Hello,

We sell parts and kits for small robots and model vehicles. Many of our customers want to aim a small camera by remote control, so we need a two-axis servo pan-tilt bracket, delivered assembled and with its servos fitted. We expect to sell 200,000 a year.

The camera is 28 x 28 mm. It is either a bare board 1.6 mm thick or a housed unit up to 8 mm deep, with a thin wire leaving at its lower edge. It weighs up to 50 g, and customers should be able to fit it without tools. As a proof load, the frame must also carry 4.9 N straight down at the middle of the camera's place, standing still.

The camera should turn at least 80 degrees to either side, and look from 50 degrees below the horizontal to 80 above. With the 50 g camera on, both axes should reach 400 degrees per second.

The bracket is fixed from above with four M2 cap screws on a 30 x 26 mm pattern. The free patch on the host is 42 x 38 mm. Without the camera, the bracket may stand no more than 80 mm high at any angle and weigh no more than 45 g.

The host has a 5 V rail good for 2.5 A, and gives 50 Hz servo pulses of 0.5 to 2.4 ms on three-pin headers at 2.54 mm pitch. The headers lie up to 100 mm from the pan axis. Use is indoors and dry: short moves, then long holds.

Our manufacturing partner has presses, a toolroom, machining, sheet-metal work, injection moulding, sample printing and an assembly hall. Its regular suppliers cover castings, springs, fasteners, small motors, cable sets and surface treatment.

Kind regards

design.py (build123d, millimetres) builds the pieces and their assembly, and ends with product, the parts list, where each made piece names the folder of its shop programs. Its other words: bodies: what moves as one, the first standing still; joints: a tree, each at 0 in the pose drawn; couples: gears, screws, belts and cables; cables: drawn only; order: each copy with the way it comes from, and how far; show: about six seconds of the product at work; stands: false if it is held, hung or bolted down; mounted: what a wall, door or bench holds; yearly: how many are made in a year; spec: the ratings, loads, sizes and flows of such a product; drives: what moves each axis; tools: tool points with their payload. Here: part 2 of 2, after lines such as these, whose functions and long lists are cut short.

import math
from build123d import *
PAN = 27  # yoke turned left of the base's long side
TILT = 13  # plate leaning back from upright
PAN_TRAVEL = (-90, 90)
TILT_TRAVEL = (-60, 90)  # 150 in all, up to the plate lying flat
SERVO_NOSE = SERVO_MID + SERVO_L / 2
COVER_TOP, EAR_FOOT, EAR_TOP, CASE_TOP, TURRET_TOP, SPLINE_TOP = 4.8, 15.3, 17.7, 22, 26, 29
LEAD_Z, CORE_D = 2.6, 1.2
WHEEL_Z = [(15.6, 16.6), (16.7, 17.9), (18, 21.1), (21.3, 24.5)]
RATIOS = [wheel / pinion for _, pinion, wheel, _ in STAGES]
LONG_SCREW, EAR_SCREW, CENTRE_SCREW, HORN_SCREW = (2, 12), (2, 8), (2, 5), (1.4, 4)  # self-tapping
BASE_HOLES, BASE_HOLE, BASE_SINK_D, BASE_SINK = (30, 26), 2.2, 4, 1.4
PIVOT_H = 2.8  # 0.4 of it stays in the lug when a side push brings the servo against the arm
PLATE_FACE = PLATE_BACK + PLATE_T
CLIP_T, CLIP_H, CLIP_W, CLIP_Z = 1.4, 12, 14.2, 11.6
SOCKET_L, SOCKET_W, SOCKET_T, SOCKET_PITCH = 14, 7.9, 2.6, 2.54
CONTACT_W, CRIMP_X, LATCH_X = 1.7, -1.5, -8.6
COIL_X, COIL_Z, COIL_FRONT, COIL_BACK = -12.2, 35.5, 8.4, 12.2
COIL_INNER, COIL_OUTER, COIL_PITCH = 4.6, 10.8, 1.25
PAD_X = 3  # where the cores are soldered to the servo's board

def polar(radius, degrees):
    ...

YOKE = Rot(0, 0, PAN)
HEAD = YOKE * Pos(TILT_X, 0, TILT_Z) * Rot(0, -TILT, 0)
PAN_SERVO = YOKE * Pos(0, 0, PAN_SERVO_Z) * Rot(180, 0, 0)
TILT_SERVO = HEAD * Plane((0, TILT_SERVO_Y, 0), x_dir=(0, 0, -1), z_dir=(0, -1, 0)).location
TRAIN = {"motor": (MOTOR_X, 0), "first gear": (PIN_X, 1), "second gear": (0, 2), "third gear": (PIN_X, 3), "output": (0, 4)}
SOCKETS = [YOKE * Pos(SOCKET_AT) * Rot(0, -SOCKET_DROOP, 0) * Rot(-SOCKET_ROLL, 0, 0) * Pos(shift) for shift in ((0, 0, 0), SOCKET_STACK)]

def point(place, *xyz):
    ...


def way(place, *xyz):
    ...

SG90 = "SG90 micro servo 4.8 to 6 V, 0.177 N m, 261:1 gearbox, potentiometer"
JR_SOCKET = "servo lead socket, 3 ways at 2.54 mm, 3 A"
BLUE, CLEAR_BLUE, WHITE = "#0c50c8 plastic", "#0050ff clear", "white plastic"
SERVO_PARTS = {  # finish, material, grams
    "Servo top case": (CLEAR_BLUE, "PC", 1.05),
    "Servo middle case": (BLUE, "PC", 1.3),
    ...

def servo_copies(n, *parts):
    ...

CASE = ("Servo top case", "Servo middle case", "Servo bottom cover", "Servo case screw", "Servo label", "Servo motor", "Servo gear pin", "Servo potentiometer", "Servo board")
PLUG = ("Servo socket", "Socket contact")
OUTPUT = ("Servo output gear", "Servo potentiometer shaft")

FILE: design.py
SHAFTS = {"third gear": ("Servo third gear",), "second gear": ("Servo second gear",), "first gear": ("Servo first gear",), "motor": ("Servo motor pinion", "Servo motor rotor")}
AXES = ((1, "pan", "yoke", PAN_SERVO, 1), (2, "tilt", "head", TILT_SERVO, -1))  # servo, joint, carrier, place, sense of the output in its case


def gear_couples(n, axis, sense):
    drive, mate, couples = axis, f"Servo output gear-{n}", []
    for shaft, parts in SHAFTS.items():
        ratio = -RATIOS[TRAIN[shaft][1]] * (sense if drive == axis else 1)
        couples.append({"follows": f"{axis} {shaft}", "drive": drive, "ratio": ratio, "between": [f"{parts[0]}-{n}", mate]})
        drive, mate = f"{axis} {shaft}", f"{parts[0]}-{n}"
    return couples


def screw(size):
    return {"bought": f"TAPPING {size[0]}x{size[1]}", "finish": "nickel"}


def on_yoke(*stations):
    return [("yoke", YOKE, at, side) for at, side in stations]


def on_head(*stations):
    return [("head", HEAD, at, side) for at, side in stations]


def out_of(body, servo, side):
    """From the board's pads through the window in the cover."""
    return [(body, servo, (x, 0, LEAD_Z), (0, side, 0)) for x in (PAD_X, SERVO_NOSE + 0.1)]


def coil(radius, pitch, turns):
    """From the top, rearward; the last quarter turn steps behind the others and ends at the front."""
    steps = 8 * turns - 2
    stations = []
    for k in range(steps + 1):
        x, z = polar(radius + pitch * min(k, steps - 2) / 8, 90 + 45 * k)
        behind = max(0, k + 2 - steps) / 2
        stations.append(((COIL_X + x, COIL_FRONT + behind * (COIL_BACK - COIL_FRONT), COIL_Z + z), (0, -1, 0)))
    return on_yoke(*stations)


def into(socket):
    """The cores fan out to the socket's three contacts."""
    return [("yoke", socket, (x, 0, 0), (0, -SOCKET_PITCH / CORE_D, 0)) for x in (0.5, CRIMP_X)]


def lead(stations):
    """Three cores side by side along stations of body, place, point and the way to the signal core."""
    cables = []
    for offset, colour in ((-1, "#5a2a20"), (0, "#d8282c"), (1, "#f08a2a")):
        spots = [Vector(point(place, *(Vector(at) + Vector(side) * offset * CORE_D))) for _, place, at, side in stations]
        legs = [b - a for a, b in zip(spots, spots[1:])]
        ways = [(a / a.length**2 + b / b.length**2).normalized() for a, b in zip([legs[0], *legs], [*legs, legs[-1]])]
        cables.append({"d": CORE_D, "finish": f"{colour} plastic", "through": [[s[0], list(p), [round(v, 3) for v in w]] for s, p, w in zip(stations, spots, ways)]})
    return cables


# The pan lead dips under the tilt servo's ear, comes round behind the near window and goes over its servo into the coil's inner turns
PAN_LEAD = [
    *out_of("yoke", PAN_SERVO, -1),
    *on_yoke(
        ((9.6, -0.6, 29.4), (0.35, 0.95, -0.25)), ((12.2, -4, 26.9), (1, 0.15, -0.05)), ((9.8, -9.6, 26.3), (0.55, -0.5, 0.7)), ((5.1, -11, 27.7), (0.25, -0.05, 0.95)),
        ((0, -10.5, 28.6), (0.3, -0.2, 0.95)), ((-5.2, -11.7, 30.8), (0.5, -0.1, 0.85)), ((-9.8, -9.2, 34.7), (0.9, 0.25, 0.4)), ((-10.1, -3.7, 35.3), (0.95, -0.25, 0.15)),
        ((-9, -1, 35), (0.85, -0.3, 0.45)), ((-7.5, 4.6, 36.4), (0.05, -0.55, 0.85)), ((-9.7, 7.7, 39.4), (-0.3, -0.9, 0.25)),
    ),
    *coil(COIL_INNER, COIL_PITCH, 3),
    *on_yoke(((-5.9, 12.5, 40), (-0.2, -0.95, 0.25)), ((-8.5, 14.8, 43), (-0.45, -0.85, 0.4)), ((-12.4, 17.8, 44.3), (-0.7, -1.3, 0.45))),
    *into(SOCKETS[0]),
]
# The tilt lead is dressed round the tongue's end. Its free span swings about the tilt axis outside the lug, so that it needs no more length at either end of the travel;
# then it climbs over the far arm into the outer turns
TILT_LEAD = [
    *out_of("head", TILT_SERVO, 1),
    *on_head(((2.2, 11.6, -10.3), (0.45, -0.8, 0.35)), ((7.1, 11.6, -11.4), (0.15, -1, -0.1)), ((11.5, 12.7, -8.7), (0.75, -0.6, -0.25)), ((12.6, 18, -5.6), (0.65, 0.35, -0.65))),
    *on_yoke(
        ((11.6, 22.1, 40.3), (0.3, -0.95, 0)), ((6.5, 20.4, 40.3), (0.4, -0.7, 0.55)), ((3.2, 20, 42.1), (0.55, -0.5, 0.65)),
        ((-3.2, 14.8, 45.3), (0.75, -0.7, 0.05)), ((-7.6, 10.1, 45.7), (0.5, -0.85, -0.25)),
    ),
    *coil(COIL_OUTER, -COIL_PITCH, 2),
    *on_yoke(((-4.5, 12.5, 40.5), (-0.05, -0.95, 0.3)), ((-7.6, 15.5, 44.2), (-0.2, -0.8, 0.55)), ((-13.4, 19, 46.6), (-0.5, -1.35, 0.4))),
    *into(SOCKETS[1]),
]
NEAR, FAR = way(YOKE, 0, -1, 0), way(YOKE, 0, 1, 0)

product = {
    "name": "Two-axis servo pan-tilt camera bracket",
    "yearly": 200000,
    "pieces": {
        "Base": {"folder": "base", "material": "PA6", "finish": "black plastic"},
        "Horn-side yoke": {"folder": "horn_yoke", "material": "PA6", "finish": "black plastic"},
        "Pivot-side yoke": {"folder": "pivot_yoke", "material": "PA6", "finish": "black plastic"},
        "Camera plate": {"folder": "camera_plate", "material": "PA6", "finish": "black plastic"},
        # Both horns are ordered with the servos, die-cropped to length by their supplier
        "Pan horn": {"bought": "SG90 cross horn, 20 teeth, trimmed", "finish": WHITE, "material": "PA6", "grams": 0.3},
        "Tilt horn": {"bought": "SG90 single-arm horn, 20 teeth, trimmed", "finish": WHITE, "material": "PA6", "grams": 0.2},
        "Yoke screw": screw(LONG_SCREW),
        "Ear screw": screw(EAR_SCREW),
        "Centre screw": screw(CENTRE_SCREW),
        "Horn screw": screw(HORN_SCREW),
        **{name: {"bought": SG90, "finish": finish, "material": material, "grams": grams} for name, (finish, material, grams) in SERVO_PARTS.items()},
        "Servo socket": {"bought": JR_SOCKET, "finish": "black plastic", "material": "PA6", "grams": 0.25},
        "Socket contact": {"bought": JR_SOCKET, "finish": "nickel", "material": "phosphor bronze", "grams": 0.08},
    },
    "bodies": {
        "base": ["Base-1", "Pan horn-1", "Centre screw-1", *[f"Horn screw-{k}" for k in range(1, 5)], *servo_copies(1, *OUTPUT)],
        # The leads are stowed as the mount is sold, coiled on the yoke and unplugged, so that the sockets ride with it
        "yoke": ["Horn-side yoke-1", "Pivot-side yoke-1", "Yoke screw-1", "Yoke screw-2", "Tilt horn-1", "Horn screw-5", "Centre screw-2", *servo_copies(1, *PLUG), *servo_copies(2, *PLUG), *servo_copies(1, *CASE), *servo_copies(2, *OUTPUT)],
        "head": ["Camera plate-1", "Ear screw-1", "Ear screw-2", *servo_copies(2, *CASE)],
        **{f"{axis} {shaft}": servo_copies(n, *parts) for n, axis, *_ in AXES for shaft, parts in SHAFTS.items()},
    },
    "joints": [
        {"name": "pan", "type": "hinge", "on": "base", "moves": "yoke", "at": point(PAN_SERVO, 0, 0, TURRET_TOP), "axis": [0, 0, 1], "range": [end - PAN for end in PAN_TRAVEL]},
        {"name": "tilt", "type": "hinge", "on": "yoke", "moves": "head", "at": point(HEAD, 0, 0, 0), "axis": NEAR, "range": [end - TILT for end in TILT_TRAVEL]},
        *[
            {"name": f"{axis} {shaft}", "type": "hinge", "on": carrier, "moves": f"{axis} {shaft}", "at": point(place, TRAIN[shaft][0], 0, WHEEL_Z[1][0]), "axis": way(place, 0, 0, 1)}
            for _, axis, carrier, place, _ in AXES for shaft in SHAFTS
        ],
    ],
    "couples": [couple for n, axis, _, _, sense in AXES for couple in gear_couples(n, axis, sense)],
    "drives": [{"joint": axis, "by": [f"Servo motor-{n}", f"Servo motor rotor-{n}"], "rated": 0.06, "peak": 0.177, "speed": 600, "brake": False} for n, axis, *_ in AXES],
    "tools": [{"on": "Camera plate-1", "at": point(HEAD, PLATE_FACE, 0, CLIP_Z), "payload_kg": 0.05}],
    # Supply: one rail of 5 V (4.8 to 6) from the host's servo driver; 0.5 A a servo at work, 1 A stalled, on 28 AWG cores and 3 A contacts.
    # Pan: socket 1, pan lead (brown ground, red supply, orange 50 Hz pulse), board 1, whose chip drives motor 1 on its two tabs and reads potentiometer 1 on three legs.
    # Tilt: socket 2, tilt lead, board 2, motor 2 and potentiometer 2 likewise. No brake, fan or stop button: cutting the rail stops both.
    # For use the coil is undone, and 170 mm of each lead hang in a free loop from the yoke's rear to the host's driver. The loop takes the pan, which moves its upper end by 50 mm
    "cables": [*lead(PAN_LEAD), *lead(TILT_LEAD)],
    "order": [
        {"put": ["Base-1"]},
        {"put": ["Pan horn-1"], "from": [0, 0, 1], "travel": 12},
        {"put": [f"Horn screw-{k}" for k in range(1, 5)], "from": [0, 0, -1], "travel": 8},
        # The horn-side half lies on its outer face and takes both servos, one fit at a time; their leads stay in the open
        {"group": "yoke and servos", "steps": [
            {"put": ["Horn-side yoke-1"]},
            {"put": ["Tilt horn-1"], "from": NEAR, "travel": 8},
            {"put": ["Horn screw-5"], "from": FAR, "travel": 20},
            {"put": servo_copies(1, *SERVO_PARTS), "from": FAR, "travel": 30},
            {"put": servo_copies(2, *SERVO_PARTS), "from": FAR, "travel": 30},
            {"put": ["Pivot-side yoke-1"], "from": FAR, "travel": 25},
            {"put": ["Yoke screw-1", "Yoke screw-2"], "from": FAR, "travel": 25},
            {"put": ["Centre screw-2"], "from": NEAR, "travel": 10},
        ]},
        {"put": ["@yoke and servos"], "from": [0, 0, 1], "travel": 15},
        {"put": ["Centre screw-1"], "from": [0, 0, -1], "travel": 12},
        # The plate comes from the front onto the fixed servo and shifts sideways onto the pin; one gripper holds it there while the other drives the screws
        {"put": ["Camera plate-1"], "path": [way(HEAD, 0, PIVOT_H, 0), way(HEAD, 30, 0, 0)]},
        {"put": ["Ear screw-1", "Ear screw-2"], "from": NEAR, "travel": 25},
        *[{"put": servo_copies(n, *PLUG), "from": way(socket, -1, 0, 0), "travel": 20} for n, socket in enumerate(SOCKETS, 1)],
    ],
    "show": [
        {"move": {"pan": -70, "tilt": -13}, "seconds": 1.2},
        {"move": {"pan": -110, "tilt": -60}, "seconds": 1},
        {"move": {"pan": -27, "tilt": 75}, "seconds": 1.4},
        {"move": {"pan": 55, "tilt": -35}, "seconds": 1.4},
        {"move": {"pan": 0, "tilt": 0}, "seconds": 1},
    ],
    "stands": False,
    "mounted": ["Base-1"],
    # The leads, about 3 g, are left out of the pieces' masses
    "spec": {"grams": 37, "volts": 5, "mates": [["Base-1", f"holes {BASE_HOLES[0]} x {BASE_HOLES[1]}"]], "loads": [{"on": "Camera plate-1", "newtons": 4.9, "way": [0, 0, -1], "at": point(HEAD, PLATE_FACE, 0, CLIP_Z)}]},
}
